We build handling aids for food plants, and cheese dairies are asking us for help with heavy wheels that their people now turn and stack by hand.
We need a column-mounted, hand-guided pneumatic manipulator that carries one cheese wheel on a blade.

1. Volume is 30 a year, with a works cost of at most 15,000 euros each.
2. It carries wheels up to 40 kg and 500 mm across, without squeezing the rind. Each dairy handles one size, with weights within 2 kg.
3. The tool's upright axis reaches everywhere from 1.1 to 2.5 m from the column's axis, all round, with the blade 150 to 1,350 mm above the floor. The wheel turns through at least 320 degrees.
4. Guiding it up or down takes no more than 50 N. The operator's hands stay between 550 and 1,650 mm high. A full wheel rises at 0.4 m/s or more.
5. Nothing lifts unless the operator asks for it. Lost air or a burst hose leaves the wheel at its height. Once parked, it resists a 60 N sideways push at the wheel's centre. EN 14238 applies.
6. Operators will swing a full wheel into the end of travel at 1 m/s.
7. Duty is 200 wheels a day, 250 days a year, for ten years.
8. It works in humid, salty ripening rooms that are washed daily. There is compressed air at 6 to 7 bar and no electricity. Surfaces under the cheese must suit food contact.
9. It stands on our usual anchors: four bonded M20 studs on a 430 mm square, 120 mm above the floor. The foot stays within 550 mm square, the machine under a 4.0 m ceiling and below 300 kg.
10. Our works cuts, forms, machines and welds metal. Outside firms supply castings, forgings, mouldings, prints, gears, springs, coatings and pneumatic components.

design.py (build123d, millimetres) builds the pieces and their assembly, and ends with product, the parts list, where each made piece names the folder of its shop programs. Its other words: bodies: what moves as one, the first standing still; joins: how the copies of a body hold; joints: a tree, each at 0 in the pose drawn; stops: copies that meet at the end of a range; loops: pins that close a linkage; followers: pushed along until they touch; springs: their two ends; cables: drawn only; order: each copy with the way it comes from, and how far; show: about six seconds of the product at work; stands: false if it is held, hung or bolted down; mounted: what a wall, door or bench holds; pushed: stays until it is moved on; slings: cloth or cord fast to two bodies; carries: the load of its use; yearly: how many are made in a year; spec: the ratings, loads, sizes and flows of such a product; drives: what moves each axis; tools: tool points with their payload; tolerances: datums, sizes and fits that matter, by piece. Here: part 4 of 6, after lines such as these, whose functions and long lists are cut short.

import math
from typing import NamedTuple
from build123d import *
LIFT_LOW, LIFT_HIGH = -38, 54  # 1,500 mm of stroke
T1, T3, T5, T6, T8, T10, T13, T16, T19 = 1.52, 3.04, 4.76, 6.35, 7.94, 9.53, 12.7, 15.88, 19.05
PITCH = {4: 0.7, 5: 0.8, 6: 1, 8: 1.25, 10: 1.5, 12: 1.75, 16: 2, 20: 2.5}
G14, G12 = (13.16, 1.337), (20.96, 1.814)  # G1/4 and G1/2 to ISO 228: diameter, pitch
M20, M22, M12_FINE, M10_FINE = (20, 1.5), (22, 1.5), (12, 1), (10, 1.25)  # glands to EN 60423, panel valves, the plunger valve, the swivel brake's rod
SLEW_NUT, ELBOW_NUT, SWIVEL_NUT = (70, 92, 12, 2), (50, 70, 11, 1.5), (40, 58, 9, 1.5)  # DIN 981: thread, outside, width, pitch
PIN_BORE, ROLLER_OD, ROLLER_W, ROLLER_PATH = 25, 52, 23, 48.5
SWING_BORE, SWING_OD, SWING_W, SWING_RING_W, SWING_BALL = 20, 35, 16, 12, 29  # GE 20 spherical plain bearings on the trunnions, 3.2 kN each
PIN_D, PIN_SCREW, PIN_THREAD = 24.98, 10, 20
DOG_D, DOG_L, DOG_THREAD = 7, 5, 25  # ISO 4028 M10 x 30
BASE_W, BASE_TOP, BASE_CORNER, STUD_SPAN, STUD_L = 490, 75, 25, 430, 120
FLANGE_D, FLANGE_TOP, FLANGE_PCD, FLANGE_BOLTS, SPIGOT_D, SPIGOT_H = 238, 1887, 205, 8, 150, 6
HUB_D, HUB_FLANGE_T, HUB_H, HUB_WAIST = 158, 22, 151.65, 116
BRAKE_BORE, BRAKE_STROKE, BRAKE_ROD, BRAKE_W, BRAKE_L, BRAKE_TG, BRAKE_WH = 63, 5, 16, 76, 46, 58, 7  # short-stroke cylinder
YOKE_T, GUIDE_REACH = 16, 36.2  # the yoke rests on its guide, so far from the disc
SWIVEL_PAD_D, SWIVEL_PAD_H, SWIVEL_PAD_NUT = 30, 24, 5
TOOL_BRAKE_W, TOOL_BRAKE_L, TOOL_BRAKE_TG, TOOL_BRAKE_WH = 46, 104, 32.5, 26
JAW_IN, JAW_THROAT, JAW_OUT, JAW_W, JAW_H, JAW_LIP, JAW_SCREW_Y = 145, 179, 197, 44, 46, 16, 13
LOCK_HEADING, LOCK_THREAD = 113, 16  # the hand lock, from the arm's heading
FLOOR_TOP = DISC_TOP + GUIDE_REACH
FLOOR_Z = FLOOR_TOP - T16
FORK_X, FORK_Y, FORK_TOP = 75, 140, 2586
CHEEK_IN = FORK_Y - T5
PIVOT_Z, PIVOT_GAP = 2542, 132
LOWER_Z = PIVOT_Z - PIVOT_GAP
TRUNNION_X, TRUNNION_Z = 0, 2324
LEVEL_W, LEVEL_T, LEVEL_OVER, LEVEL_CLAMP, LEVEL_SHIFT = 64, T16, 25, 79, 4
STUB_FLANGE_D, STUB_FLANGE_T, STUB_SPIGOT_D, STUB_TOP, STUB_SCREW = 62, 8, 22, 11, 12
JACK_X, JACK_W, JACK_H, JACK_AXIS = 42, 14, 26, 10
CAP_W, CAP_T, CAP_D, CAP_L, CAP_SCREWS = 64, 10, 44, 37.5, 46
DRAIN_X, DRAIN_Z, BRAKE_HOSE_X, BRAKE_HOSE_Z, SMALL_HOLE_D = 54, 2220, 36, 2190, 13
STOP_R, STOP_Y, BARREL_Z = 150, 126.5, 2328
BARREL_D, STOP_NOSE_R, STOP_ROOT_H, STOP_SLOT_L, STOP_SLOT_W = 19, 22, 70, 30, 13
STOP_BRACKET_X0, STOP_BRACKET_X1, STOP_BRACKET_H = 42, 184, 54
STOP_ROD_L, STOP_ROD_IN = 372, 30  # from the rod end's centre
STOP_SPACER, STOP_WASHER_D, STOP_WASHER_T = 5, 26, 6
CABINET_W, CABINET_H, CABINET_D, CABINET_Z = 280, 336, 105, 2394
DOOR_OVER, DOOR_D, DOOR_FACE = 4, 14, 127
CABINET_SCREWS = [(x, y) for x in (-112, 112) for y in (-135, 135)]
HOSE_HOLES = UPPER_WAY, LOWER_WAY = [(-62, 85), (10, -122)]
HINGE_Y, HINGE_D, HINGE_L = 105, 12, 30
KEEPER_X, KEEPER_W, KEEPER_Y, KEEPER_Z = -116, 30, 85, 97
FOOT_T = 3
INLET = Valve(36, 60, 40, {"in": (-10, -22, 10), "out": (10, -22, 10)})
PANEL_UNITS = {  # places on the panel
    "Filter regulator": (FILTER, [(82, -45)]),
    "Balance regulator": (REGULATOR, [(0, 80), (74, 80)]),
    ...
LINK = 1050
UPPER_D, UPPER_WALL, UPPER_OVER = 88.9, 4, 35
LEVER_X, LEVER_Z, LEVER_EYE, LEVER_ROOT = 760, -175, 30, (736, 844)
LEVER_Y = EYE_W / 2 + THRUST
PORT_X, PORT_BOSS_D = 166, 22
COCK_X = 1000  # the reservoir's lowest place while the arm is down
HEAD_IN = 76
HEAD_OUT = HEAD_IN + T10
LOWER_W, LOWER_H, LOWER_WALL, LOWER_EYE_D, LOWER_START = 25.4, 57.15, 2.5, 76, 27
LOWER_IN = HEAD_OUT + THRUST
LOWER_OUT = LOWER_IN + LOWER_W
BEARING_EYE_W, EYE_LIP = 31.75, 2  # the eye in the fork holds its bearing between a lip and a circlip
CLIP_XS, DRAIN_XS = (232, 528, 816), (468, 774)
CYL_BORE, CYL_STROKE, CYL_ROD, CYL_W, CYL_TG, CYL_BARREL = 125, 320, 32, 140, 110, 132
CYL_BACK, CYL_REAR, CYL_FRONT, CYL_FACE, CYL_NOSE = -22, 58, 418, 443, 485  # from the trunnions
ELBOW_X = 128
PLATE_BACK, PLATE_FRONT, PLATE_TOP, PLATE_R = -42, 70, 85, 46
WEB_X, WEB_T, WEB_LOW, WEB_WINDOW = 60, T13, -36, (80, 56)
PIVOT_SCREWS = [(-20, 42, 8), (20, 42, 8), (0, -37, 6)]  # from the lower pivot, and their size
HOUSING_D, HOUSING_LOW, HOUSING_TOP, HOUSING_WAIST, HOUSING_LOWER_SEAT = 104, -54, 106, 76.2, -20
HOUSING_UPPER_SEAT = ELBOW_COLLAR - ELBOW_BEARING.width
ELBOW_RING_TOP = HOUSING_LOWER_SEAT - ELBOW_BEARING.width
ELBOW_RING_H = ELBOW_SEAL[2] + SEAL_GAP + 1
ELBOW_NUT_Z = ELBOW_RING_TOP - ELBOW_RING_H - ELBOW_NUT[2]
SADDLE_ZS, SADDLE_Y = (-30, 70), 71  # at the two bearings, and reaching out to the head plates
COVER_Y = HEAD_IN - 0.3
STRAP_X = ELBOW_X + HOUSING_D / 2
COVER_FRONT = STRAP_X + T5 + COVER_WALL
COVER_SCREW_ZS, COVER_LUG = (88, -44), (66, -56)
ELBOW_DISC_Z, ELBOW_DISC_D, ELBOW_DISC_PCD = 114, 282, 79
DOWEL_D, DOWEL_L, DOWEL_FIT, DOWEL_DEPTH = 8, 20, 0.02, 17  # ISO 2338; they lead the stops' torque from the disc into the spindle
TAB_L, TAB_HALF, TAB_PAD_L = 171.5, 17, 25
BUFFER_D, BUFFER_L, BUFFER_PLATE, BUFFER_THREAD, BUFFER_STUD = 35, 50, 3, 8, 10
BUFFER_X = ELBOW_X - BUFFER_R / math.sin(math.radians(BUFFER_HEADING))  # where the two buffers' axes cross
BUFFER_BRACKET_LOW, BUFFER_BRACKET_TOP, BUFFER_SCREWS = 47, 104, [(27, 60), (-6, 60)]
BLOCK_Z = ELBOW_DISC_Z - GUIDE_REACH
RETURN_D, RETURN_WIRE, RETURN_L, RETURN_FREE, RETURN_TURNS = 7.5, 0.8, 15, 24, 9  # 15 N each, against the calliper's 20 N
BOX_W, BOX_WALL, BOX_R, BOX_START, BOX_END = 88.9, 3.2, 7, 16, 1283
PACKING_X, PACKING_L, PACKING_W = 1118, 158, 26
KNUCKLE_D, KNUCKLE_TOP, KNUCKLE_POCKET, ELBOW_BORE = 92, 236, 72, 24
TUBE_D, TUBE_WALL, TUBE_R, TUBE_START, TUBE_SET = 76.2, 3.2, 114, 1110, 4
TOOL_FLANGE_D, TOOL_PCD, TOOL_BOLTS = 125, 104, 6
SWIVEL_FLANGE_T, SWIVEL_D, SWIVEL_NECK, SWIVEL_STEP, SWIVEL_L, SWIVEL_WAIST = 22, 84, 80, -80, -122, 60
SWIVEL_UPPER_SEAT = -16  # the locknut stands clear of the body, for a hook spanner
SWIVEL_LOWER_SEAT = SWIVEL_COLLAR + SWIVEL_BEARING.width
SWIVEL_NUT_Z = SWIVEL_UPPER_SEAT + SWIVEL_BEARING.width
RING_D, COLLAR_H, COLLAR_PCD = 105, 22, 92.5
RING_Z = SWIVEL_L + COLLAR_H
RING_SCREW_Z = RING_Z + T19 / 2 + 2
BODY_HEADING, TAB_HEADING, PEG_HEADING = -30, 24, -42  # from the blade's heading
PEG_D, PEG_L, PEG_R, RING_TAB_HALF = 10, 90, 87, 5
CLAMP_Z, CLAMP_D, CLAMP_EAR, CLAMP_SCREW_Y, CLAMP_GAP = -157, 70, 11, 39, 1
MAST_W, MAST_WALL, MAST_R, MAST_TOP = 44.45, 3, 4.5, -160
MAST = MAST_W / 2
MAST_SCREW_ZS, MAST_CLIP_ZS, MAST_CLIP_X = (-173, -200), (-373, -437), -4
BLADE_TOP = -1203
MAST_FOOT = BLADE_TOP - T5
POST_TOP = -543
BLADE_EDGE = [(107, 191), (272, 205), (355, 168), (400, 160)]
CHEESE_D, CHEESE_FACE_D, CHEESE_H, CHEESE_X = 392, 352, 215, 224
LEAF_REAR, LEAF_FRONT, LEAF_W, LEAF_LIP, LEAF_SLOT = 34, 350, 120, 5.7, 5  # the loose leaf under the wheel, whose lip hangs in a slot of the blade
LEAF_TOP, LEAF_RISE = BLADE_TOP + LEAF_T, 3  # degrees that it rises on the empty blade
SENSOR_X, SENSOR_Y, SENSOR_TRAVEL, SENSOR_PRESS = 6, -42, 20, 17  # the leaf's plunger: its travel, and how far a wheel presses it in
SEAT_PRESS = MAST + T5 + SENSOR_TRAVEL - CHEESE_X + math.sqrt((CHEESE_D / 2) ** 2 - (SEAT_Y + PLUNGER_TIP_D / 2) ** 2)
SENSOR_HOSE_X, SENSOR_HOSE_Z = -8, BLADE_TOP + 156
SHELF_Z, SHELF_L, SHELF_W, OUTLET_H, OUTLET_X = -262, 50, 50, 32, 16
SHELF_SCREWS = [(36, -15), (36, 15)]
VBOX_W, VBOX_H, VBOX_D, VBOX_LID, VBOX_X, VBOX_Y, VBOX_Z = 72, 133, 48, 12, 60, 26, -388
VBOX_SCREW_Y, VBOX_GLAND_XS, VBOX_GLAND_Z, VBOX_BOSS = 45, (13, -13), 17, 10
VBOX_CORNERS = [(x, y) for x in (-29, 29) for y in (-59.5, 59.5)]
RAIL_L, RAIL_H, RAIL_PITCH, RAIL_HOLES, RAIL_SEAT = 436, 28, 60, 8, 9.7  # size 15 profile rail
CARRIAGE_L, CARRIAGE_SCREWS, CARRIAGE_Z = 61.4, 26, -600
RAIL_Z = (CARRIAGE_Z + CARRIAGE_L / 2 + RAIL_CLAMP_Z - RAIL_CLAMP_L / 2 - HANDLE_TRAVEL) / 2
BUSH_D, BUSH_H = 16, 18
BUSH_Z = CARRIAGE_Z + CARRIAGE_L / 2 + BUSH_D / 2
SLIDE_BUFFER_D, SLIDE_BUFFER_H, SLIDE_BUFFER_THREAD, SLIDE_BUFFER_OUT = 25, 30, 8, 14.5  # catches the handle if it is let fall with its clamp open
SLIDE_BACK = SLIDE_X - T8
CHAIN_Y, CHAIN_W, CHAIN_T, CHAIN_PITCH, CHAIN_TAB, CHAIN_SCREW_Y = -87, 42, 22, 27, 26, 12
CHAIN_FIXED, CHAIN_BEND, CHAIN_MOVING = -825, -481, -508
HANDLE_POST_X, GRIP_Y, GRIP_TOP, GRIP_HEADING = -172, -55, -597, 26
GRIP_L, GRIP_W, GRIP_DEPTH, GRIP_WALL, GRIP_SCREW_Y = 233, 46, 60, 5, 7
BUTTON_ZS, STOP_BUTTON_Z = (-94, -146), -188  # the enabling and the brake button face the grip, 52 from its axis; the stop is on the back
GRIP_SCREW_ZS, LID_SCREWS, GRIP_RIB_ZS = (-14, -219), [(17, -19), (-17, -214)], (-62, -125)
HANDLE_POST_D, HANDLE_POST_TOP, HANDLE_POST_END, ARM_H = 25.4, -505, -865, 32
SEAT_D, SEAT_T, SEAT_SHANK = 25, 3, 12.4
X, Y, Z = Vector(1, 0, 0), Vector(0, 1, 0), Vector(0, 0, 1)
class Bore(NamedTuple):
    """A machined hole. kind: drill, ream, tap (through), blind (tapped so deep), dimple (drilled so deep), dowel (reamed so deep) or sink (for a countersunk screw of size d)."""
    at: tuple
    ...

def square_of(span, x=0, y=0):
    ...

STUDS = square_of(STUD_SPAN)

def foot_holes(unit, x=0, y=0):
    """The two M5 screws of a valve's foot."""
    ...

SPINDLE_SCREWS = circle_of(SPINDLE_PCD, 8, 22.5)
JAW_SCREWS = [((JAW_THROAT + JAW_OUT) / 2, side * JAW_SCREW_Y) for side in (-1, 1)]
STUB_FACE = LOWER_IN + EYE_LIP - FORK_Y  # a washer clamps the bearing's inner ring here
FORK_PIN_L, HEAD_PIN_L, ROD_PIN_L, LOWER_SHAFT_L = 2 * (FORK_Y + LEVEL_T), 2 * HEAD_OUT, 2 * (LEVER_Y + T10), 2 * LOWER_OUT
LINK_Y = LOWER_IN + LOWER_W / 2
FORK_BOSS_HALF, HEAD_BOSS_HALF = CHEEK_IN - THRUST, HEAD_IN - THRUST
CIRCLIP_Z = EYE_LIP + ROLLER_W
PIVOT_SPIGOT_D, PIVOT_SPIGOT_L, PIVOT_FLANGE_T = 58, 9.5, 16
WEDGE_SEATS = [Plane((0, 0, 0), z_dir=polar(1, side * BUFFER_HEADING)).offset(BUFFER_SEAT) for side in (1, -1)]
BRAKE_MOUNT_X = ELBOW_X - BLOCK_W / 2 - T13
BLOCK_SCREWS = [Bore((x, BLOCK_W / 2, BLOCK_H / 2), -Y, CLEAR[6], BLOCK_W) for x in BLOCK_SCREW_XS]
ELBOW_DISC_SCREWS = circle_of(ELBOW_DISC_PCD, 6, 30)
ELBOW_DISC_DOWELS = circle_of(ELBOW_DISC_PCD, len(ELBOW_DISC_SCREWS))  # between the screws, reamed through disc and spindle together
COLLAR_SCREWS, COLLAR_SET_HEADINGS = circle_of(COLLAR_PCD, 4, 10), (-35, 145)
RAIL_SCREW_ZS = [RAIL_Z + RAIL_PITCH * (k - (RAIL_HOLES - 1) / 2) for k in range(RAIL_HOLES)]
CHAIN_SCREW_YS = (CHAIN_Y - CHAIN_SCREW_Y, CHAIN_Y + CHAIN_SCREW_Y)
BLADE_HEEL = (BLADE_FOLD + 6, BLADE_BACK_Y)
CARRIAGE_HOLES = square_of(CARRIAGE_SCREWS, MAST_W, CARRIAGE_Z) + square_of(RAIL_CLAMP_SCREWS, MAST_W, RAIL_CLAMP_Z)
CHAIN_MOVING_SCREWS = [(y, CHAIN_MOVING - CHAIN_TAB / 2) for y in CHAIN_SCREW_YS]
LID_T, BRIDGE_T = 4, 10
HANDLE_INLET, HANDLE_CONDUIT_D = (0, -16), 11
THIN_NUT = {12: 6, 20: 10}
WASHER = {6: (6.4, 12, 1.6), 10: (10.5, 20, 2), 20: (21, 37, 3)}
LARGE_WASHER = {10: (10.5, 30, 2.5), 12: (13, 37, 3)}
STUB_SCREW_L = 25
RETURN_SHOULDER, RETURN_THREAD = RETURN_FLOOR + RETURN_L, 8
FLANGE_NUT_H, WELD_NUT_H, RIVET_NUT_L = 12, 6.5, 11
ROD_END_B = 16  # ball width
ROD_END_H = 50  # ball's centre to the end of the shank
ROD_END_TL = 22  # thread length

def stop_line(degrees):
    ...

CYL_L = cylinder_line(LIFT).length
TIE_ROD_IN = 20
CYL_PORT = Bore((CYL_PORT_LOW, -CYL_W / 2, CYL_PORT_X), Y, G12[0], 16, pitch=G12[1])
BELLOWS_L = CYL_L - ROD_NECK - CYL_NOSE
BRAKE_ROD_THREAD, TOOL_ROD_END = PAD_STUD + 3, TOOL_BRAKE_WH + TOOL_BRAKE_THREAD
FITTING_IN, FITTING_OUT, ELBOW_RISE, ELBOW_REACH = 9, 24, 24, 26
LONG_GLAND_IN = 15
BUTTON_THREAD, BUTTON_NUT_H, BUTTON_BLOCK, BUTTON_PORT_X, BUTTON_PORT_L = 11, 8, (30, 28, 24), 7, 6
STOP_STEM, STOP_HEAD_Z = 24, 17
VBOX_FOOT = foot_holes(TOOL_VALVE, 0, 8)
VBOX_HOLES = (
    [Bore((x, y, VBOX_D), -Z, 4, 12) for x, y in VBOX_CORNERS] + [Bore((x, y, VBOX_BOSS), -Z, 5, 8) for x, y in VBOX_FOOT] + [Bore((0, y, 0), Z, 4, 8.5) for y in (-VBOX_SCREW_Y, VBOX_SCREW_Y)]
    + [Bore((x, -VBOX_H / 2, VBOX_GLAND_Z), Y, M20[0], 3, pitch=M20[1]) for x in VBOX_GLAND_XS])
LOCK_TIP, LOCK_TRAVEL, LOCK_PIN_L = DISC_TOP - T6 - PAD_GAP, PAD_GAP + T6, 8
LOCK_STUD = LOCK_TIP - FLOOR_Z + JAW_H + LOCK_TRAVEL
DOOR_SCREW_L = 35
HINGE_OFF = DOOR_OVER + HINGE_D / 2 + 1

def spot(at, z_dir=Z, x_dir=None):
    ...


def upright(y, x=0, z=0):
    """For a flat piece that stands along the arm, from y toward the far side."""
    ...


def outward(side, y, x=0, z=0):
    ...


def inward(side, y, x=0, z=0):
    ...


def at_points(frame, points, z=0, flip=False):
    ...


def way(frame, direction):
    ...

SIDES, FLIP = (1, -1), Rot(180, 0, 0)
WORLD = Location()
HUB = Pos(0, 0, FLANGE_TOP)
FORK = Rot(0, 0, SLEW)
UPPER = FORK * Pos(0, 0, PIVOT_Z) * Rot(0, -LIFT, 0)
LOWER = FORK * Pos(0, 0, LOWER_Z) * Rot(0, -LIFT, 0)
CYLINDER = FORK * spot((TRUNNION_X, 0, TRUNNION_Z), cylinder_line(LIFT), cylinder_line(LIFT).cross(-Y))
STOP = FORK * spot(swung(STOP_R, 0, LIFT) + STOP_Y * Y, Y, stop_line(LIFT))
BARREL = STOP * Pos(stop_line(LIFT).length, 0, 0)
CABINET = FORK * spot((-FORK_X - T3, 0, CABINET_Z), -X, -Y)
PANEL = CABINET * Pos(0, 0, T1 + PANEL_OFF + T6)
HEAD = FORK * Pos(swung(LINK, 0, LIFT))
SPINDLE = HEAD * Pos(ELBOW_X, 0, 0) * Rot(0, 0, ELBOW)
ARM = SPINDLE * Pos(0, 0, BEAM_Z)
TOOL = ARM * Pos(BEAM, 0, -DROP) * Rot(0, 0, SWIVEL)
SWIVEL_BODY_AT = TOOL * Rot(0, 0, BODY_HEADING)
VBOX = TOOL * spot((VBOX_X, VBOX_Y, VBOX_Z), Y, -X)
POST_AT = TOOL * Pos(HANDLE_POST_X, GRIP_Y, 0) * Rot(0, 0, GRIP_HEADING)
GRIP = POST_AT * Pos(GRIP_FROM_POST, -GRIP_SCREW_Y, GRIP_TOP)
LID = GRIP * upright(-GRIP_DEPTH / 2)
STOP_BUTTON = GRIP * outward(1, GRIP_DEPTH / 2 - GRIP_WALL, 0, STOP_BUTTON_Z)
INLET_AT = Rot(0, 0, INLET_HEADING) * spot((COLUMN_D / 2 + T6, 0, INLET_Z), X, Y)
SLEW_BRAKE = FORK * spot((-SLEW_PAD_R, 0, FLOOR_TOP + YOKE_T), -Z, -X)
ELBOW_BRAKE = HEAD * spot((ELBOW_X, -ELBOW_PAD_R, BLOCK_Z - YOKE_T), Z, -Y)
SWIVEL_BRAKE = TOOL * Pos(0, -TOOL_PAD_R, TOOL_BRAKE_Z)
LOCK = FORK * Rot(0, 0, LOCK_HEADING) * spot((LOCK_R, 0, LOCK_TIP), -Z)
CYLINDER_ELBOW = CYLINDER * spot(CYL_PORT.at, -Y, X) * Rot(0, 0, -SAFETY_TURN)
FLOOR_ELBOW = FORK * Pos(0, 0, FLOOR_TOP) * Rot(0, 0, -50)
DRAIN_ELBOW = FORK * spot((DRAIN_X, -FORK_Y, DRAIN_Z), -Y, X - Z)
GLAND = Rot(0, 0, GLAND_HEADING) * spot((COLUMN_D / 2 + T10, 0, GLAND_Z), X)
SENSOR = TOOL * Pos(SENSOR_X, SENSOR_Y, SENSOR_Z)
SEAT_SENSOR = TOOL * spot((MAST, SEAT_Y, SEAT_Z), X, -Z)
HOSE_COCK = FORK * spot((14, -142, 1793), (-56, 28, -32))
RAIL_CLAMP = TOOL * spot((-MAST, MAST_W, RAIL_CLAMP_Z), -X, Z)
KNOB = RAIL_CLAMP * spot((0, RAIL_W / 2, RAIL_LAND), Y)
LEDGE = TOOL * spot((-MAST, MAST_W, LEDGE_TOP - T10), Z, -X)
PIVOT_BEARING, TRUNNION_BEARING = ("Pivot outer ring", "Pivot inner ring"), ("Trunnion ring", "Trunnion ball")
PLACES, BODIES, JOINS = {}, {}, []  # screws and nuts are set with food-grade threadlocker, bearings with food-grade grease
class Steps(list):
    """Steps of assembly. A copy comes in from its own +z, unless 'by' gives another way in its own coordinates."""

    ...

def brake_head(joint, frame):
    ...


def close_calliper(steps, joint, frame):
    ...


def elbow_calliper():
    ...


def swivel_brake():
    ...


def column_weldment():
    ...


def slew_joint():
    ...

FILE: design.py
def fork_weldment():
    steps = Steps("fork")
    floor = steps.put("Fork floor", FORK * Pos(0, 0, FLOOR_Z))
    cheeks = [steps.put(piece, FORK * inward(side, FORK_Y, 0, FLOOR_TOP), by=Y, weld=floor) for piece, side in zip(("Near cheek", "Far cheek"), SIDES)]
    steps.put("Fork back", CABINET * Pos(0, 0, -T3), by=Y + Z, weld=[floor, *cheeks])
    for side, name in zip(SIDES, cheeks):
        steps.put("Jack block", [FORK * outward(side, FORK_Y, 0, LOWER_Z) * Rot(0, 0, turn) * Pos(JACK_X, 0, 0) for turn in (0, 180)], weld=name)
        steps.put("Weld nut", [FORK * inward(side, CHEEK_IN, x, z) for x, z in square_of(CAP_SCREWS, TRUNNION_X, TRUNNION_Z)], 10, weld=name)
        steps.put("Weld nut", at_points(CABINET, [(x, y) for x, y in CABINET_SCREWS if x * side < 0], -T3 - T5, True), 10, weld=name)
    block = steps.put("Stop block", FORK * upright(FORK_Y, STOP_R, BARREL_Z), by=X, weld=cheeks[0])
    steps.put("Stop bracket", FORK * Pos(STOP_BRACKET_X1, FORK_Y + T5, BARREL_Z - STOP_BRACKET_H / 2) * Rot(0, 0, 180), 35, -Y, weld=[cheeks[0], block])
    return steps


def housed_bearing(body, piece, place, parts, z, pin_body):
    steps = Steps(body)
    steps.spherical_bearing(parts, place * Pos(0, 0, z), steps.put(piece, place), pin_body)
    return steps


def lift_cylinder():
    steps = Steps("cylinder")
    ties = [("Tie rod", place) for place in at_points(CYLINDER, square_of(CYL_TG), CYL_FACE)]
    steps.unit([("Lift cylinder", CYLINDER), ("Lift piston", CYLINDER * Pos(0, 0, CYL_L), "piston"), *ties], Z, 30)
    steps.put("Rod bellows", CYLINDER * Pos(0, 0, CYL_NOSE), BELLOWS_L + 100)
    steps.put("Safety valve", CYLINDER_ELBOW, 15)
    return steps

def lower_link(side):
    steps, near_face = Steps("lower link"), LOWER_OUT if side > 0 else -LOWER_IN
    middle = LOWER * Pos(0, near_face - LOWER_W / 2, 0)
    tube = steps.put("Lower tube", middle)
    seat = LOWER * outward(side, LOWER_IN)
    eye = steps.put("Bearing eye", seat, 50, side * X, weld=tube)
    steps.put("Shaft eye", LOWER * upright(near_face, LINK), 50, X, weld=tube)
    steps.put("Link doubler", LOWER * upright(LOWER_OUT + T3 if side > 0 else -LOWER_OUT, LINK), by=-side * Z, weld=tube)
    steps.spherical_bearing(PIVOT_BEARING, seat * Pos(0, 0, EYE_LIP + ROLLER_W / 2), eye, "fork")
    steps.put("Circlip", seat * Pos(0, 0, CIRCLIP_Z), 12, snap=eye)
    steps.clips([middle * Pos(x, 0, LOWER_H / 2) for x in CLIP_XS], tube)
    steps.body, stub = "fork", FORK * outward(side, FORK_Y, 0, LOWER_Z)
    steps.put("Stub pin", stub, 35)
    steps.put("Large washer M12", stub * Pos(0, 0, STUB_FACE) * FLIP, 10)
    steps.screw("Cap screw M12x20", stub * Pos(0, 0, STUB_FACE - LARGE_WASHER[12][2]) * FLIP)
    return steps


def upper_link():
    steps = Steps("upper link")
    tube = steps.put("Upper tube", UPPER)
    bosses = [steps.put("Fork boss", UPPER * upright(0), 200, weld=tube), steps.put("Head boss", UPPER * upright(0, LINK), 140, weld=tube)]
    steps.put("Tube cap", [UPPER * spot((-UPPER_OVER, 0, 0), -X), UPPER * spot((LINK + UPPER_OVER, 0, 0), X)], weld=tube)
    steps.put("Lift lever", [UPPER * upright(LEVER_Y + T10), UPPER * upright(-LEVER_Y)], by=-Y, weld=tube)
    steps.put("Stop lever", UPPER * upright(STOP_Y - ROD_END_B / 2 - STOP_SPACER), 50, -Z, weld=bosses[0])
    feed, drain = UPPER * Pos(PORT_X, 0, UPPER_D / 2), UPPER * Pos(COCK_X, 0, -UPPER_D / 2) * FLIP
    steps.put("Port boss", [feed, drain], weld=tube)
    for boss, x, half, pin_body in zip(bosses, (0, LINK), (FORK_BOSS_HALF, HEAD_BOSS_HALF), ("fork", "head")):
        for side in SIDES:
            steps.spherical_bearing(PIVOT_BEARING, UPPER * outward(side, half - ROLLER_W / 2, x), boss, pin_body)
    steps.put("Straight fitting", feed * Pos(0, 0, T10), 15)
    steps.put("Drain cock", drain * Pos(0, 0, T10), 15)
    return steps


STOP_UPPER, STOP_LOWER = stop_line(LIFT_LOW).length - STOP_NOSE_R, stop_line(LIFT_HIGH).length + STOP_NOSE_R


def along_stop(distance, down=True):
    return STOP * spot((distance, 0, 0), X if down else -X)


def stop_rod():
    steps = Steps("stop rod")
    rod = steps.screw(f"Threaded rod M12x{STOP_ROD_L}", along_stop(STOP_ROD_IN, False))
    steps.put("Stop washer", along_stop(STOP_UPPER, False), 100, press=rod)
    steps.put("Flange nut", along_stop(STOP_UPPER - STOP_WASHER_T, False), 100)
    steps.put("Thin nut M12", along_stop(STOP_UPPER - STOP_WASHER_T - FLANGE_NUT_H, False), 90)
    steps.put("Thin nut M12", along_stop(ROD_END_H + THIN_NUT[12], False), 40)
    eye = STOP * spot((0, 0, 0), -X, Y)
    steps.unit([("Rod end", eye), ("Rod end ball", eye, "upper link")], way(STOP, -X), 30)
    return steps


def head_weldment():
    steps, axis = Steps("head"), HEAD * Pos(ELBOW_X, 0, 0)
    web = steps.put("Head web", HEAD * spot((WEB_X, 0, 0), X, Y))
    saddles = steps.put("Housing saddle", [axis * Pos(0, 0, z) for z in SADDLE_ZS], by=X, weld=web)
    housing = steps.put("Elbow housing", axis, 70, X, weld=saddles)
    steps.put("Cover strap", HEAD * spot((STRAP_X, 0, 0), X, Y), weld=housing)
    steps.put("Near head plate", HEAD * upright(HEAD_OUT), by=-Z, weld=web)
    far = steps.put("Far head plate", HEAD * upright(-HEAD_IN), weld=web)
    arm = steps.put("Brake arm", HEAD * upright(-HEAD_OUT, 0, BLOCK_Z), weld=far)
    steps.put("Brake mount", HEAD * spot((BRAKE_MOUNT_X, 0, BLOCK_Z), X, Y), weld=arm)
    for side in SIDES:
        seat = HEAD * outward(side, HEAD_IN, 0, -PIVOT_GAP)
        housed = housed_bearing("head", "Pivot housing", seat, PIVOT_BEARING, PIVOT_SPIGOT_L - ROLLER_W / 2, "lower link")
        steps.group(f"pivot housing {side}", housed, way(seat, -12 * Z), way(seat, -120 * Y))
        for x, y, d in PIVOT_SCREWS:
            steps.screw("Countersunk screw M8x20" if d == 8 else "Countersunk screw M6x16", seat * Pos(x, y, T10))
    steps.taper_bearing("Elbow", axis * Pos(0, 0, HOUSING_UPPER_SEAT), housing, ("head", "beam"), 45, "Elbow spindle-1")
    steps.put("Elbow seal", axis * Pos(0, 0, HOUSING_TOP) * FLIP, 20, -Z, press=housing)
    return steps


def elbow_buffers():  # tacked together on its own head, with the top against the teeth; then taken off, and its bevelled seams TIG-welded through
    steps, wedge = Steps("head"), HEAD * Pos(BUFFER_X, 0, ELBOW_DISC_Z)
    top = steps.put("Buffer top", HEAD * Pos(0, 0, PLATE_TOP))
    steps.put("Buffer block", wedge, by=-X, weld=top)
    steps.put("Buffer bracket", HEAD * upright(HEAD_OUT + T10), by=-Z, weld=top)
    steps.put("Buffer bracket", HEAD * upright(-HEAD_OUT), weld=top)
    for seat in (wedge * plane.location for plane in WEDGE_SEATS):
        layers = [steps.copy(piece, seat * Pos(0, 0, z)) for piece, z in (("Buffer foot", 0), ("Buffer body", BUFFER_PLATE), ("Buffer cap", BUFFER_L - BUFFER_PLATE))]
        steps.append({"put": layers, "path": [list(way(seat, Z * (BUFFER_STUD + 1))), list(Z * BUFFER_L)]})
    return steps


def drop_weldment(box):
    steps = Steps("beam")
    tube = steps.put("Drop tube", ARM)
    steps.put("Beam nose", ARM * spot((BOX_END, 0, 0), X, Y), 220, -Z, weld=[tube, box])
    for turn in range(0, 360, 90):
        steps.put("Packing strip", ARM * Rot(turn, 0, 0) * Pos(PACKING_X, 0, TUBE_D / 2), 15, weld=[tube, box] if turn % 180 else tube)
    steps.put("Tool flange", SWIVEL_BODY_AT, by=-Z, weld=tube)
    return steps


def beam_weldment():
    steps, disc = Steps("beam"), Steps("beam")
    box = steps.put("Box beam", ARM)
    spindle = steps.put("Elbow spindle", SPINDLE, 50, -X, weld=box)
    steps.group("drop tube", drop_weldment(box), way(ARM, X), 220)
    plate = disc.put("Elbow disc", SPINDLE * Pos(0, 0, ELBOW_DISC_Z))
    disc.put("Tab pad", SPINDLE * Pos(TAB_L, 0, ELBOW_DISC_Z - T8), by=-Z, weld=plate)
    steps.group("elbow disc", disc, -Z, 200)
    steps.screw("Countersunk screw M6x16", at_points(SPINDLE, ELBOW_DISC_SCREWS, ELBOW_DISC_Z, True))
    steps.put("Disc dowel", at_points(SPINDLE, ELBOW_DISC_DOWELS, ELBOW_DISC_Z), DOWEL_L + 2, -Z, press=[spindle, plate])
    steps.put("Spindle plug", SPINDLE * Pos(0, 0, KNUCKLE_TOP), press=spindle)
    return steps


def elbow_joint():  # put together under the press, before the head is pinned to the links
    steps, axis, housing = head_weldment(), HEAD * Pos(ELBOW_X, 0, 0), "Elbow housing-1"
    steps.group("elbow buffers", elbow_buffers(), Z, 70)
    for side in SIDES:
        steps.screw("Cap screw M8x20", [HEAD * outward(side, HEAD_OUT + T10, *at) for at in BUFFER_SCREWS])
    steps.group("beam", beam_weldment(), Z, 200)
    steps.taper_bearing("Elbow", axis * Pos(0, 0, HOUSING_LOWER_SEAT) * FLIP, housing, ("head", "beam"), 60)
    steps.put("Elbow seal ring", axis * Pos(0, 0, ELBOW_RING_TOP - ELBOW_RING_H), 40, -Z, "beam")
    steps.put("Elbow seal", axis * Pos(0, 0, HOUSING_LOW), 35, -Z, press=housing)
    steps.put("Elbow locknut", axis * Pos(0, 0, ELBOW_NUT_Z + ELBOW_NUT[2]) * FLIP, 22, body="beam")
    return steps


def elbow_cover():
    steps = Steps("head")
    cover = steps.put("Elbow cover", HEAD)
    steps.put("Insert M6x8", [HEAD * outward(side, COVER_Y, *COVER_LUG) for side in SIDES], 12, press=cover)
    return steps


def swivel_joint():
    steps, frame, spindle, bodies = Steps("beam"), SWIVEL_BODY_AT, "Swivel spindle-1", ("beam", "tool")
    body = steps.put("Swivel body", frame)
    steps.put("Stop ring", frame * Pos(0, 0, RING_Z), 50, -Z, "stop ring")
    steps.put("Cap screw M6x10", frame * spot((SWIVEL_NECK / 2, 0, RING_SCREW_Z), X), 26)
    steps.taper_bearing("Swivel", frame * Pos(0, 0, SWIVEL_LOWER_SEAT) * FLIP, body, bodies, 40, spindle)
    steps.put("Swivel seal", frame * Pos(0, 0, SWIVEL_L), 15, -Z, press=body)
    steps.put("Disc collar", frame * Pos(0, 0, SWIVEL_L), 30, -Z)
    steps.screw("Set screw M8x12", [frame * Rot(0, 0, a) * spot((SWIVEL_NECK / 2 + 12, 0, SWIVEL_L + COLLAR_H / 2), X) for a in COLLAR_SET_HEADINGS])
    steps.put("Swivel disc", frame * Pos(0, 0, SWIVEL_L - T5), by=-Z)
    steps.screw("Countersunk screw M5x12", at_points(frame, COLLAR_SCREWS, SWIVEL_L - T5, True))
    steps.put("Swivel spindle", TOOL, 135, -Z, "tool")
    steps.taper_bearing("Swivel", frame * Pos(0, 0, SWIVEL_UPPER_SEAT), body, bodies, 45)
    steps.put("Swivel locknut", frame * Pos(0, 0, SWIVEL_NUT_Z), 25, body="tool")
    steps.body, clamp = "tool", TOOL * Rot(0, 0, PEG_HEADING) * Pos(0, 0, CLAMP_Z)
    front = steps.put("Peg clamp", clamp, 40, X, clamp=spindle)
    steps.put("Back clamp", clamp * Rot(0, 0, 180), 40, X, clamp=spindle)
    steps.screw("Cap screw M6x20", [clamp * spot((CLAMP_EAR, side * CLAMP_SCREW_Y, T13 / 2), X) for side in SIDES])
    steps.put("Stop peg", clamp * Pos(PEG_R, 0, 0), 30, weld=front)
    return steps


def mast_weldment():
    steps = Steps("tool")
    socket = steps.put("Mast socket", TOOL)
    steps.put("Brake plate", SWIVEL_BRAKE * Rot(0, 0, -90), by=X, weld=socket)
    mast = steps.put("Mast", TOOL, by=-Z, weld=socket)
    post = steps.put("Guide post", TOOL * Pos(0, MAST_W, 0), by=Y, weld=mast)
    steps.put("Backing strip", TOOL * spot((MAST_WALL - MAST, MAST_W, 0), X, Y), 500, Y, weld=post)
    steps.put("Post cap", TOOL * Pos(0, MAST_W, POST_TOP), weld=post)
    steps.put("Buffer ledge", LEDGE, by=X, weld=post)
    shelf = steps.put("Outlet shelf", TOOL * Pos(MAST, 0, SHELF_Z - T5), by=X, weld=mast)
    steps.put("Shelf gusset", TOOL * upright(T3 / 2, MAST, SHELF_Z - T5), by=X - Y, weld=[mast, shelf])
    steps.put("Box bracket", TOOL * Pos(MAST, VBOX_Y, VBOX_Z) * FLIP, by=X, weld=mast)
    steps.put("Chain bracket", TOOL * spot((MAST, 0, CHAIN_FIXED - CHAIN_TAB / 2), X, Y), weld=mast)
    blade = steps.put("Blade", TOOL * Pos(0, 0, MAST_FOOT), by=X, weld=[mast, post])
    heading = math.degrees(math.atan2(BLADE_EDGE[0][1] - BLADE_HEEL[1], BLADE_EDGE[0][0] - BLADE_HEEL[0]))
    steps.put("Blade ear", [TOOL * Pos(BLADE_HEEL[0], side * BLADE_HEEL[1], BLADE_TOP) * Rot(0, 0, side * heading) * upright(T5 / 2 - side * 6, 2) for side in SIDES], by=Y, weld=blade)
    steps.put("Sensor bracket", SENSOR, by=-X, weld=blade)
    steps.group("swivel brake", swivel_brake(), -Z, 70)
    steps.screw("Cap screw M6x20", at_points(SWIVEL_BRAKE, square_of(TOOL_BRAKE_TG), T6))
    return steps


def sensing_leaf():
    steps = Steps("leaf")
    leaf = steps.put("Sensing leaf", TOOL * spot((LEAF_FRONT, 0, LEAF_TOP), -Z, -X))
    steps.put("Sensing finger", TOOL * upright(SENSOR_Y + T5 / 2, 0, LEAF_TOP), by=Y, weld=leaf)
    return steps


def handle_frame():
    steps = Steps("handle")
    plate = steps.put("Slide plate", TOOL * spot((SLIDE_BACK, 0, 0), X, Y))
    arm = steps.put("Handle arm", TOOL * outward(1, GRIP_Y - T10 / 2, SLIDE_BACK, HANDLE_POST_TOP - 8), by=X, weld=plate)
    post = steps.put("Handle post", POST_AT, by=-X, weld=arm)
    steps.put("Handle seat", [POST_AT * spot((-HANDLE_POST_D / 2, 0, GRIP_TOP + z), X) for z in GRIP_SCREW_ZS], weld=post)
    steps.put("Handle cap", [TOOL * spot((HANDLE_POST_X, GRIP_Y, z), end) for z, end in ((HANDLE_POST_TOP, Z), (HANDLE_POST_END, -Z))], weld=post)
    return steps


def button_lid():
    steps = Steps("handle")
    steps.put("Handle lid", LID)
    for piece, z in zip(("Enabling valve", "Latching valve"), BUTTON_ZS):
        steps.put(piece, LID * Pos(0, z, 0), 20, -Z)
    steps.put("Button nut", [LID * Pos(0, z, LID_T) for z in BUTTON_ZS], 15)
    return steps


def control_handle():
    steps = Steps("handle")
    handle = steps.put("Control handle", GRIP)
    steps.put("Insert M6x8", [GRIP * spot((-GRIP_W / 2, GRIP_SCREW_Y, z), -X) for z in GRIP_SCREW_ZS], 12, press=handle)
    steps.put("Handle grommet", GRIP * Pos(*HANDLE_INLET), 15, press=handle)
    steps.put("Insert M4x6", at_points(LID, LID_SCREWS), 10, press=handle)
    steps.append({"put": [steps.copy("Stop valve", STOP_BUTTON)], "path": [list(way(GRIP, -80 * Y)), list(way(GRIP, 60 * X))]})
    steps.put("Button nut", STOP_BUTTON * Pos(0, 0, GRIP_WALL), 25)
    steps.put("Stop head", STOP_BUTTON, 15)
    steps.group("button lid", button_lid(), way(GRIP, -31 * Y), way(GRIP, 60 * X))
    steps.screw("Button screw M4x8", at_points(LID, LID_SCREWS, LID_T))
    return steps


HINGES = [CABINET * spot((CABINET_W / 2 + HINGE_OFF, y, (CABINET_D + DOOR_FACE - DOOR_D) / 2), Y, X) for y in (-HINGE_Y, HINGE_Y)]


def cabinet():
    steps = Steps("fork")
    case = steps.put("Cabinet", CABINET)
    steps.put("Door keeper", CABINET * spot((T1 - CABINET_W / 2, KEEPER_Y - KEEPER_W / 2, KEEPER_Z), Y, X), by=X - Y, weld=case)
    steps.put("Hinge pin half", HINGES, by=X, weld=case)
    return steps


def valve_panel():
    steps = Steps("fork")
    steps.put("Valve panel", PANEL * Pos(0, 0, -T6))
    for piece, (unit, places) in PANEL_UNITS.items():
        steps.put(piece, at_points(PANEL, places))
        steps.screw("Cap screw M5x10", at_points(PANEL, [hole for place in places for hole in foot_holes(unit, *place)], FOOT_T))
    return steps


def cabinet_door():
    steps = Steps("fork")
    door = steps.put("Cabinet door", CABINET * Pos(0, 0, DOOR_FACE) * FLIP)
    steps.put("Hinge socket half", HINGES, by=X, weld=door)
    steps.put("Door spacer", CABINET * Pos(KEEPER_X, KEEPER_Y, KEEPER_Z), by=-Z, weld=door)
    steps.put("Door gasket", CABINET * Pos(0, 0, DOOR_FACE - T1), by=-Z, glue=door)
    return steps


def build_column(steps):
    steps.put(f"Threaded rod M20x{STUD_L}", at_points(WORLD, STUDS, STUD_L))
    steps.put("Thin nut M20", at_points(WORLD, STUDS, BASE_TOP - T16 - THIN_NUT[20]), 80)
    steps.group("column", column_weldment(), Z, 80)
    steps.put("Washer M20", at_points(WORLD, STUDS, BASE_TOP), 55)
    steps.put("Nut M20", at_points(WORLD, STUDS, BASE_TOP + WASHER[20][2]), 50)
    steps.put("Long gland", GLAND, 20)
    steps.put("Inlet valve", INLET_AT)
    steps.screw("Cap screw M5x8", at_points(INLET_AT, foot_holes(INLET), FOOT_T))
    steps.group("slew joint", slew_joint(), Z, 90)
    steps.round_the_rim("Hex bolt M12x55", HUB * Pos(0, 0, HUB_FLANGE_T), FLANGE_PCD, FLANGE_BOLTS, 57, 300)
    steps.round_the_rim("Nut M12", HUB * Pos(0, 0, -T19) * FLIP, FLANGE_PCD, FLANGE_BOLTS, 20, 300)


def build_fork(steps):
    steps.body = "fork"
    steps.group("fork", fork_weldment(), Z, 30)
    steps.screw("Cap screw M12x30", at_points(FORK, SPINDLE_SCREWS, FLOOR_TOP))
    steps.put("Large elbow", FLOOR_ELBOW, 15)
    steps.put("Small elbow", DRAIN_ELBOW, 15)
    steps.put("Small grommet", FORK * outward(-1, FORK_Y, BRAKE_HOSE_X, BRAKE_HOSE_Z), 12, press="Far cheek-1")
    steps.put("Hose cock", HOSE_COCK)
    jaw = FORK * Rot(0, 0, LOCK_HEADING) * Pos(0, 0, FLOOR_Z)
    steps.put("Disc jaw", jaw, 60, X)
    steps.screw("Cap screw M8x60", at_points(jaw, JAW_SCREWS, -JAW_H, True))
    steps.put("Lock handle", LOCK, 25, body="lock screw")
    steps.group("slew brake", brake_head("slew", SLEW_BRAKE), Z, 60)
    close_calliper(steps, "slew", SLEW_BRAKE)
    steps.put("Stop barrel", BARREL, 30, -Z, "stop barrel")


def build_parallelogram(steps):
    steps.group("lift cylinder", lift_cylinder(), Z, 420)
    for side in SIDES:
        cap, face = FORK * inward(side, FORK_Y, TRUNNION_X, TRUNNION_Z), FORK * outward(side, FORK_Y, 0, PIVOT_Z)
        steps.group(f"trunnion cap {side}", housed_bearing("fork", "Bearing cap", cap, TRUNNION_BEARING, CAP_L - SWING_W / 2, "cylinder"), way(face, Z), 50)
        steps.put("Bore cap", cap * Pos(0, 0, -CAP_T) * FLIP, 12, press=f"Bearing cap-{len(PLACES['Bearing cap'])}")
        steps.screw("Cap screw M8x25", at_points(cap, square_of(CAP_SCREWS), -CAP_T, True))
        steps.group(f"lower link {side}", lower_link(side), way(face, -(T5 + STUB_TOP + 0.5) * Z), 320 * Z)
        steps.put("Levelling plate", face)
        steps.put("Large washer M12", face * Pos(0, -PIVOT_GAP, LEVEL_T), 45)
        steps.put("Flange screw", face * Pos(0, -PIVOT_GAP, LEVEL_T + LARGE_WASHER[12][2]), STUB_SCREW_L + 2)
        steps.put("Washer M10", face * Pos(0, -LEVEL_CLAMP, LEVEL_T), 10)
        steps.screw("Hex bolt M10x35", face * Pos(0, -LEVEL_CLAMP, LEVEL_T + WASHER[10][2]))
        steps.put("Nut M10", face * Pos(0, -LEVEL_CLAMP, -T5) * FLIP, 14)
        jacks = [face * Pos(0, -PIVOT_GAP, JACK_AXIS) * Rot(0, turn, 0) for turn in (90, -90)]
        steps.screw("Set screw M8x35", [jack * Pos(0, 0, LEVEL_W / 2 + 35) for jack in jacks])
        steps.put("Nut M8", [jack * Pos(0, 0, JACK_X + JACK_W) for jack in jacks], 15)
    steps.group("upper link", upper_link(), Z, 330)
    steps.put("Shim ring", [FORK * inward(side, CHEEK_IN, 0, PIVOT_Z) for side in SIDES], 80, Y)
    steps.put("Fork pin", FORK * upright(0, 0, PIVOT_Z), FORK_PIN_L + 10, -Z)
    steps.pin_ends(FORK * Pos(0, 0, PIVOT_Z), FORK_PIN_L / 2)
    steps.body = "upper link"
    steps.put("Thrust washer", [UPPER * inward(side, LEVER_Y, LEVER_X, LEVER_Z) for side in SIDES], 60, -Y)
    steps.put("Rod pin", UPPER * upright(0, LEVER_X, LEVER_Z), ROD_PIN_L + 10, -Z)
    steps.pin_ends(UPPER * Pos(LEVER_X, 0, LEVER_Z), ROD_PIN_L / 2)
    steps.group("stop rod", stop_rod(), way(STOP, -X), 330)
    steps.put("Rod end spacer", STOP * Pos(0, 0, -ROD_END_B / 2 - STOP_SPACER), 40, -X)
    steps.screw("Cap screw M12x35", STOP * Pos(0, 0, ROD_END_B / 2))
    steps.body = "stop rod"
    steps.put("Stop washer", along_stop(STOP_LOWER), 45, press=f"Threaded rod M12x{STOP_ROD_L}-1")
    steps.put("Flange nut", along_stop(STOP_LOWER + STOP_WASHER_T), 40)
    steps.put("Thin nut M12", along_stop(STOP_LOWER + STOP_WASHER_T + FLANGE_NUT_H), 30)


def build_elbow(steps):
    steps.body = "head"
    steps.group("elbow joint", elbow_joint(), way(HEAD, X), 130)
    for side in SIDES:
        steps.put("Shim ring", HEAD * inward(side, HEAD_IN), 70, -side * X)
    steps.put("Head pin", HEAD * upright(0), HEAD_PIN_L + 10, -Z)
    steps.pin_ends(HEAD, HEAD_PIN_L / 2)
    steps.put("Shim ring", [HEAD * outward(side, HEAD_OUT, 0, -PIVOT_GAP) for side in SIDES], 75, -Y)
    steps.put("Lower shaft", LOWER * upright(0, LINK), LOWER_SHAFT_L + 10, -Z, "lower link")
    steps.put("Dog screw", [LOWER * Pos(LINK, side * LINK_Y, -PIN_D / 2 - DOG_THREAD) * FLIP for side in SIDES], 35, body="lower link")
    steps.group("elbow calliper", elbow_calliper(), way(ELBOW_BRAKE, X), 90)
    steps.screw("Cap screw M6x80", [ELBOW_BRAKE * Pos(0, 0, YOKE_T) * spot(hole.at, Y) for hole in BLOCK_SCREWS])
    steps.group("cover", elbow_cover(), way(HEAD, X), 170)
    steps.screw("Button screw M4x6", [HEAD * spot((COVER_FRONT, 0, z), X) for z in COVER_SCREW_ZS])
    steps.put("Washer M6", [HEAD * outward(side, HEAD_OUT, *COVER_LUG) for side in SIDES], 10)
    steps.screw("Cap screw M6x20", [HEAD * outward(side, HEAD_OUT + WASHER[6][2], *COVER_LUG) for side in SIDES])

def build_tool(steps):
    steps.body = "beam"
    steps.group("swivel", swivel_joint(), -Z, 30)
    steps.round_the_rim("Hex bolt M8x50", SWIVEL_BODY_AT * Pos(0, 0, T10), TOOL_PCD, TOOL_BOLTS, 52, 150)
    steps.round_the_rim("Nut M8", SWIVEL_BODY_AT * Pos(0, 0, -SWIVEL_FLANGE_T) * FLIP, TOOL_PCD, TOOL_BOLTS, 23, 150)
    steps.body, shelf = "tool", TOOL * Pos(MAST, 0, SHELF_Z)
    steps.group("mast", mast_weldment(), -Z, 70)
    steps.screw("Cap screw M8x12", [TOOL * spot((side * MAST, 0, z), side * X) for side in SIDES for z in MAST_SCREW_ZS])
    steps.put("Conduit outlet", shelf, 60, X)
    steps.put("Outlet lid", shelf * Pos(0, 0, OUTLET_H), 60, X)
    steps.screw("Cap screw M5x40", at_points(shelf, SHELF_SCREWS, OUTLET_H + T3))
    steps.clips([TOOL * spot((MAST_CLIP_X, -MAST, z), -Y, Z) for z in MAST_CLIP_ZS], "Mast-1")
    steps.put("Small grommet", TOOL * spot((SENSOR_HOSE_X, -MAST, SENSOR_HOSE_Z), -Y), 12, press="Mast-1")
    for frame, press, body in ((SENSOR, SENSOR_PRESS, "leaf plunger"), (SEAT_SENSOR, SEAT_PRESS, "tool")):
        steps.unit([("Plunger valve", frame), ("Plunger pin", frame * Pos(0, 0, -press), body)], way(frame, -Z), 20)
    steps.group("leaf", sensing_leaf(), LEAF_LIP * Z, way(TOOL, 60 * X))
    steps.put("Valve box", VBOX)
    steps.screw("Cap screw M4x10", at_points(VBOX, [(0, -VBOX_SCREW_Y), (0, VBOX_SCREW_Y)], -T3, True))
    steps.put("Hose gland", [VBOX * spot((x, -VBOX_H / 2, VBOX_GLAND_Z), -Y, Z) for x in VBOX_GLAND_XS], 15)
    steps.put("Tool valve", VBOX * Pos(0, 8, VBOX_BOSS), 50)
    steps.screw("Cap screw M5x8", at_points(VBOX, VBOX_FOOT, VBOX_BOSS + FOOT_T))
    steps.put("Valve box lid", VBOX * Pos(0, 0, VBOX_D))
    steps.screw("Cap screw M4x16", at_points(VBOX, VBOX_CORNERS, VBOX_D + VBOX_LID - 5))
    back = [TOOL * spot((-MAST, MAST_W, z), -X, Z) for z in (RAIL_Z, CARRIAGE_Z, BUSH_Z)]
    steps.put("Slide rail", back[0])
    steps.screw("Cap screw M4x20", [TOOL * spot((-MAST - RAIL_SEAT, MAST_W, z), -X) for z in RAIL_SCREW_ZS])
    steps.unit([("Rail clamp", RAIL_CLAMP, "handle"), ("Clamp knob", KNOB, "clamp knob")], Z, 100)
    steps.put("Slide carriage", back[1], 70, X, "handle")
    steps.put("Stop bush", back[2])
    steps.screw("Cap screw M6x30", back[2] * Pos(0, 0, BUSH_H))
    steps.put("Slide buffer", LEDGE * Pos(SLIDE_BUFFER_OUT, 0, T10), by=X)
    steps.screw("Cap screw M6x16", LEDGE * Pos(SLIDE_BUFFER_OUT, 0, 0) * FLIP)
    steps.group("handle frame", handle_frame(), way(TOOL, -X), 40)
    steps.screw("Cap screw M4x12", [TOOL * spot((SLIDE_BACK, y, z), -X) for y, z in CARRIAGE_HOLES], "handle")
    steps.put("Cable chain", TOOL * Pos(0, CHAIN_Y, 0), 60, -Y)
    steps.screw("Button screw M5x8", [TOOL * spot((MAST - 3, y, CHAIN_FIXED - CHAIN_TAB / 2), -X) for y in CHAIN_SCREW_YS])
    steps.screw("Button screw M5x12", [TOOL * spot((SLIDE_BACK - 3, y, z), -X) for y, z in CHAIN_MOVING_SCREWS], "handle")
    steps.group("control handle", control_handle(), way(GRIP, -Y), 120)
    steps.screw("Cap screw M6x40", [GRIP * spot((-GRIP_W / 2 - SEAT_T - HANDLE_POST_D, GRIP_SCREW_Y, z), -X) for z in GRIP_SCREW_ZS], "handle")


def build_cabinet(steps):
    steps.body, out = "fork", way(CABINET, Z)
    steps.group("cabinet", cabinet(), out, 40)
    steps.put("Panel spacer", at_points(CABINET, [at for at in CABINET_SCREWS], T1), 20)
    steps.group("valve panel", valve_panel(), out, 120)
    steps.screw("Cap screw M8x30", at_points(PANEL, CABINET_SCREWS))
    steps.put("Large grommet", at_points(PANEL, HOSE_HOLES), 25, press="Valve panel-1")
    steps.group("door", cabinet_door(), 17 * Z, 50 * out)
    steps.put("Door screw", CABINET * Pos(KEEPER_X, KEEPER_Y, DOOR_FACE), DOOR_SCREW_L + 5)


ORDER = Steps("column")
for stage in (build_column, build_fork, build_parallelogram, build_elbow, build_tool, build_cabinet):
    stage(ORDER)
ORDER.put("Cheese wheel", TOOL * Pos(CHEESE_X, 0, LEAF_TOP), 60, body="leaf", rests="Sensing leaf-1")


# ================================================================ pieces
def made(material, finish, *names):
    return {name: {"folder": name.lower().replace(" ", "_"), "material": material, "finish": finish} for name in names}


def thread(male, size, start, end):
    d, pitch = size if isinstance(size, tuple) else (size, PITCH[size])
    return {"male": male, "d": d, "pitch": pitch, "from": list(start), "to": list(end)}


def tapped(holes):
    return [thread(False, (h.d, h.lead), h.at, Vector(h.at) + h.along * h.depth) for h in holes]


def bought(name, material, finish, grams, *threads):
    return {"bought": name, "material": material, "finish": finish, "grams": grams, **({"threads": list(threads)} if threads else {})}


def port(size):
    return thread(True, size, (0, 0, 0), (0, 0, -FITTING_IN))


STEEL, BRIGHT, NICKEL = "stainless steel 304", "stainless steel", "nickel"
LIFT_CYLINDER = ("tie-rod air cylinder 125 x 320, hardened rear trunnions and bushed rod eye, low-friction seals, adjustable air cushions at both ends, 7363 N at 6 bar, "
                 "with a spring-applied rod brake in its front head that stops and holds 9 kN both ways and is released by 4 bar")
BRAKE_CYLINDER = "short-stroke air cylinder 63 x 5, spring return, inside thread M10, 1870 N at 6 bar"
ROLLER_BEARING = "sealed spherical roller bearing 22205-2RS, 25 x 52 x 23, static rating 44 kN, food-grade grease for life"
SWING_BEARING = "sealed stainless spherical plain bearing GE 20, 20 x 35 x 16, PTFE-lined, 31 kN"
PLUNGER_VALVE = "sealed stainless plunger air valve 3/2, piped normally open or shut, M12 x 1, 6 to 8 N, switches at 3 mm of 20 mm travel, 10 bar"
HAND_CLAMP = "stainless hand clamp for profile rail 15, floating jaws, star knob 32 on an M6 screw, holds 1200 N"
SWIVEL_CYLINDER = "stainless ISO 15552 air cylinder 32 x 10, spring return, 483 N at 6 bar"
ELBOW_BUFFER = "polyurethane buffer 35 x 50, 90 Shore A, bonded between stainless plates, stud M8 x 10, takes 50 J in 13.5 mm at 7.4 kN"
BUTTON = thread(True, M22, (0, 0, 0), (0, 0, BUTTON_THREAD))
PIECES = {
    **made(STEEL, BRIGHT,
           "Base plate", "Base gusset", "Column", "Gland boss", "Column flange", "Flange rib", "Inlet plate", "Slew hub", "Slew spindle", "Slew seal ring", "Slew disc",
           "Fork floor", "Near cheek", "Far cheek", "Fork back", "Jack block", "Levelling plate", "Bearing cap", "Disc jaw", "Stop block", "Stop bracket",
           "Cabinet", "Cabinet door", "Door keeper", "Door spacer", "Upper tube", "Port boss", "Tube cap", "Fork boss", "Head boss", "Lift lever", "Stop lever",
           "Lower tube", "Bearing eye", "Shaft eye", "Link doubler", "Near head plate", "Far head plate", "Pivot housing", "Head web", "Housing saddle", "Elbow housing", "Elbow seal ring", "Cover strap",
           "Buffer bracket", "Buffer top", "Buffer block", "Brake arm", "Brake mount", "Pad holder", "Swivel pad holder", "Elbow spindle", "Elbow disc", "Tab pad", "Box beam", "Packing strip", "Beam nose", "Drop tube", "Tool flange",
           "Swivel body", "Swivel spindle", "Disc collar", "Swivel disc", "Stop ring", "Peg clamp", "Back clamp", "Mast", "Mast socket", "Guide post", "Backing strip", "Post cap", "Brake plate",
           "Outlet shelf", "Outlet lid", "Shelf gusset", "Box bracket", "Chain bracket", "Blade", "Blade ear", "Sensing leaf", "Sensing finger", "Sensor bracket",
           "Buffer ledge", "Slide plate", "Handle arm", "Handle post", "Handle seat", "Handle cap"),
    **made("bearing steel 100Cr6", NICKEL, "Stub pin", "Fork pin", "Head pin", "Rod pin", "Lower shaft"),
    **made("phosphor bronze", "bronze", "Stop barrel"),
    **made("aluminium 6061-T6", "black anodised", "Brake block", "Calliper yoke", "Calliper jaw"),
    **made("aluminium 6061-T6", "aluminium", "Valve panel"),
    **made("PA12", "#1c1d20 plastic", "Elbow cover", "Control handle", "Handle lid"),
    **made(STEEL, BRIGHT, "Column ring"),
    "Lift cylinder": bought(LIFT_CYLINDER, "aluminium", "black paint", 9400,
                            *tapped([CYL_PORT, *(Bore((x, y, CYL_REAR), -Z, 10, TIE_ROD_IN) for x, y in square_of(CYL_TG))])),
    "Lift piston": bought(LIFT_CYLINDER, "stainless steel rod, aluminium piston", "chrome", 4700),
    "Tie rod": bought(LIFT_CYLINDER, "stainless steel", BRIGHT, 255, thread(True, 10, (0, 0, CYL_REAR - CYL_FACE), (0, 0, CYL_REAR - CYL_FACE - TIE_ROD_IN))),
    "Rod bellows": bought("rubber rod bellows for a 32 mm rod, 57 across, 420 free, 70 shut", "rubber NBR", "black rubber", 110),
    "Brake cylinder": bought(BRAKE_CYLINDER, "aluminium", "black paint", 520),
    "Brake piston": bought(BRAKE_CYLINDER, "stainless steel rod, aluminium piston", BRIGHT, 170, thread(False, 10, (0, 0, BRAKE_WH), (0, 0, BRAKE_WH - BRAKE_ROD_THREAD))),
    "Brake lining": bought("moulded brake lining 38 x 4, metal-free, friction 0.4", "resin-bonded friction material", "#4a4038 plastic", 9),
    "Swivel lining": bought("moulded brake lining 28 x 4, metal-free, friction 0.4", "resin-bonded friction material", "#4a4038 plastic", 5),
    "Return spring": bought(f"compression spring, wire {RETURN_WIRE}, outside {RETURN_D}, free length {RETURN_FREE}, 1.7 N/mm", "stainless spring steel", BRIGHT, 0.8),
    "Shoulder screw": bought("stainless shoulder screw 5 x 20, M4", "stainless steel A2", BRIGHT, 5, thread(True, 4, (0, 0, 0), (0, 0, -RETURN_THREAD))),
    "Rod nut": bought("stainless piston rod nut M10 x 1.25", "stainless steel A2", BRIGHT, 7, thread(False, M10_FINE, (0, 0, 0), (0, 0, SWIVEL_PAD_NUT))),
    "Swivel brake cylinder": bought(SWIVEL_CYLINDER, "stainless steel", BRIGHT, 900, *tapped(Bore((x, y, 0), -Z, 6, 16) for x, y in square_of(TOOL_BRAKE_TG))),
    "Swivel brake piston": bought(SWIVEL_CYLINDER, "stainless steel", BRIGHT, 140, thread(True, M10_FINE, (0, 0, TOOL_BRAKE_WH), (0, 0, TOOL_ROD_END))),
    "Pivot outer ring": bought(ROLLER_BEARING, "bearing steel 100Cr6", "ground steel", 95),
    "Pivot inner ring": bought(ROLLER_BEARING, "bearing steel 100Cr6", "ground steel", 135),
    "Trunnion ring": bought(SWING_BEARING, "stainless steel 420", "ground steel", 32),
    "Trunnion ball": bought(SWING_BEARING, "stainless steel 420", "ground steel", 33),
    "Circlip": {**bought("stainless circlip for bores DIN 472 52 x 2", "stainless spring steel", BRIGHT, 8), "flexible": True},
    "Shim ring": bought("stainless shim ring DIN 988 25 x 35 x 1.5, picked to leave 0.3 of end play", "stainless steel", BRIGHT, 5.5),
    "Bore cap": bought("rubber-covered end cap EC 32 x 7, nbr", "rubber", "black rubber", 6),
    "Dog screw": bought("stainless dog-point set screw ISO 4028 M10 x 30", "stainless steel A2", BRIGHT, 13, thread(True, 10, (0, 0, 0), (0, 0, -DOG_THREAD))),
    "Stop washer": bought("polyurethane buffer washer 12 x 26 x 6, 90 Shore A", "polyurethane", "white plastic", 3),
    "Thrust washer": bought("PTFE composite thrust washer 25 x 44 x 1.5", "bronze", "bronze", 12),
    "Rod end": bought("female rod end M12, right-hand, bore 12, 19 kN", "zinc steel", "zinc steel", 81, thread(False, 12, (0, 0, -ROD_END_H), (0, 0, ROD_END_TL - ROD_END_H))),
    "Rod end ball": bought("female rod end M12, right-hand, bore 12, 19 kN", "bearing steel", "chrome", 26),
    "Rod end spacer": bought("hardened spacer sleeve 12.5 x 24 x 5", "stainless steel 420", BRIGHT, 13),
    "Flange nut": bought("stainless hexagon nut with flange DIN 6923 M12", "stainless steel A2", BRIGHT, 20, thread(False, 12, (0, 0, 0), (0, 0, FLANGE_NUT_H))),
    "Flange screw": bought("stainless socket head cap screw with 24 mm flange, M12 x 25, A4-80", "stainless steel A4", BRIGHT, 44, thread(True, STUB_SCREW, (0, 0, 0), (0, 0, -STUB_SCREW_L))),
    "Weld nut": bought("stainless hexagon weld nut DIN 929 M8", "stainless steel A2", BRIGHT, 5, thread(False, 8, (0, 0, 0), (0, 0, WELD_NUT_H))),
    "Rivet nut": bought("stainless blind rivet nut M5, flush head, 7 x 11", "stainless steel A2", BRIGHT, 1.5, thread(False, 5, (0, 0, 0), (0, 0, -RIVET_NUT_L))),
    "Slide rail": bought("stainless profile rail and carriage 15, standard, 436 long, 11.4 kN", "stainless steel 420", "ground steel", 625),
    "Slide carriage": bought("stainless profile rail and carriage 15, standard, 436 long, 11.4 kN", "stainless steel 420", "ground steel", 180,
                             *tapped(Bore((x, y, RAIL_H), -Z, 4, 5) for x, y in square_of(CARRIAGE_SCREWS))),
    "Filter regulator": bought("air filter regulator G3/8 with gauge, 10 bar", "aluminium", "grey paint", 480),
    "Balance regulator": bought("precision air regulator G1/8 with gauge, 0.1 to 8 bar", "aluminium", "grey paint", 260),
    "Volume booster": bought("pilot-operated air regulator (volume booster) G3/8, 1:1, with silencer", "aluminium", "grey paint", 420),
    "Load selector": bought("air-piloted 3/2 memory valve, two pilots, detented, 4 mm push-in ports, 10 bar", "aluminium", "aluminium", 90),
    "Line guard": bought("adjustable pressure sequence valve 3/2, 2 to 8 bar", "aluminium", "aluminium", 90),
    "Delay valve": bought("pneumatic on-delay valve 3/2, normally shut, 0.2 to 3 s, resets at once, 10 bar", "aluminium", "aluminium", 90),
    "Lock valve": bought("air-piloted 3/2 valve, normally shut, 4 mm push-in ports, 10 bar", "aluminium", "aluminium", 55),
    "Guard valve": bought("adjustable pressure sequence valve 3/2 with a shuttle valve at its inlet, 2 to 8 bar", "aluminium", "aluminium", 130),
    "Check valve": bought("soft-seated air check valve, twin outlet, 10 bar", "aluminium", "aluminium", 60),
    "Flow regulator": bought("in-line air flow regulator G3/8, 10 bar", "aluminium", "aluminium", 95),
    "Brake valve": bought("air-piloted 3/2 valve, normally open, twin outlet, 6 mm push-in ports, 10 bar", "aluminium", "aluminium", 90),
    "Tool valve": bought("air-piloted 3/2 valve, normally open, 3 mm push-in ports, 10 bar", "aluminium", "aluminium", 90),
    "Manifold": bought("air distribution block, one inlet and seven outlets, 10 bar", "aluminium", "aluminium", 190),
    "Inlet valve": bought("lockable shut-off and venting valve G3/8, 10 bar", "aluminium", "red paint", 240),
    "Latching valve": bought("latching push-button air valve 3/2, 22 mm, 10 bar", "acetal", "black plastic", 35, BUTTON),
    "Enabling valve": bought("push-button air valve 3/2, normally shut, spring return, 22 mm, 10 bar", "acetal", "black plastic", 35, BUTTON),
    "Stop valve": bought("emergency stop air valve 3/2, normally open, latching, 22 mm, 10 bar", "acetal", "black plastic", 40, BUTTON, thread(True, 8, (0, 0, STOP_HEAD_Z), (0, 0, STOP_STEM))),
    "Stop head": bought("screw-on mushroom head 30, pull to release", "acetal", "red plastic", 6, thread(False, 8, (0, 0, STOP_HEAD_Z), (0, 0, STOP_STEM))),
    "Plunger valve": bought(PLUNGER_VALVE, "stainless steel", BRIGHT, 48, thread(True, M12_FINE, (0, 0, 0), (0, 0, T5))),
    "Plunger pin": bought(PLUNGER_VALVE, "stainless steel", BRIGHT, 7),
    "Button nut": bought("round panel nut M22 x 1.5", "acetal", "black plastic", 3, thread(False, M22, (0, 0, 0), (0, 0, BUTTON_NUT_H))),
    "Rotary union": bought("ball-bearing rotary push-in union G1/2, 10 mm tube, 10 bar", "nickel-plated brass", NICKEL, 120, port(G12)),
    "Large elbow": bought("all-metal food-grade elbow G1/2 for 10 mm air tube, 16 bar", "nickel-plated brass", NICKEL, 60, port(G12)),
    "Safety valve": bought("pilot-operated 2/2 blocking valve G1/2, normally shut, with swivelling outlet and bleed screw, for 10 mm air tube, 10 bar", "nickel-plated brass", NICKEL, 190, port(G12)),
    "Drain cock": bought("drain cock G1/4, 16 bar", "nickel-plated brass", NICKEL, 30, port(G14)),
    "Hose cock": bought("push-in drain cock for 5 mm tube, 10 bar", "acetal", "grey plastic", 6),
    "Small elbow": bought("all-metal food-grade bulkhead elbow G1/4 for 6 mm air tube, 16 bar", "nickel-plated brass", NICKEL, 28, port(G14)),
    "Straight fitting": bought("all-metal food-grade connector G1/4 for 8 mm air tube, 16 bar", "nickel-plated brass", NICKEL, 22, port(G14)),
    "Hose gland": bought("gland M20 x 1.5, for 8 to 13 mm", "PA6", "black plastic", 11, port(M20)),
    "Long gland": bought("gland M20 x 1.5 with long thread, for 6 to 12 mm", "PA6", "black plastic", 12, thread(True, M20, (0, 0, 0), (0, 0, -LONG_GLAND_IN))),
    "Large grommet": bought("sleeve grommet for a 48 mm hole, 20 long, EPDM", "rubber", "black rubber", 8),
    "Handle grommet": bought("sleeve grommet for a 15 mm hole, 10 long, EPDM", "rubber", "black rubber", 1.2),
    "Small grommet": bought("sleeve grommet for a 13 mm hole, 7 long, EPDM", "rubber", "black rubber", 0.8),
    "Conduit clip": bought("conduit clip for 13 mm", "PA6", "black plastic", 7),
    "Conduit outlet": bought("flanged conduit outlet 44 x 44 x 32 with a 45 degree spout", "PA6", "black plastic", 40),
    "Valve box": bought("enclosure 72 x 133 x 60, IP66", "PC", "#d5d8d8 plastic", 110, *tapped(VBOX_HOLES)),
    "Valve box lid": bought("enclosure 72 x 133 x 60, IP66, its lid", "PC", "#e4e6e6 plastic", 45),
    "Cable chain": bought("cable chain 42 x 22, bend radius 40, 500 long", "TPU", "black plastic", 190),
    "Lock handle": bought("cylindrical handle 22 x 86 with stainless index screw M16, pin 12", "stainless steel", "#7fc4bd plastic", 90, thread(True, LOCK_THREAD, (0, 0, LOCK_PIN_L), (0, 0, LOCK_STUD))),
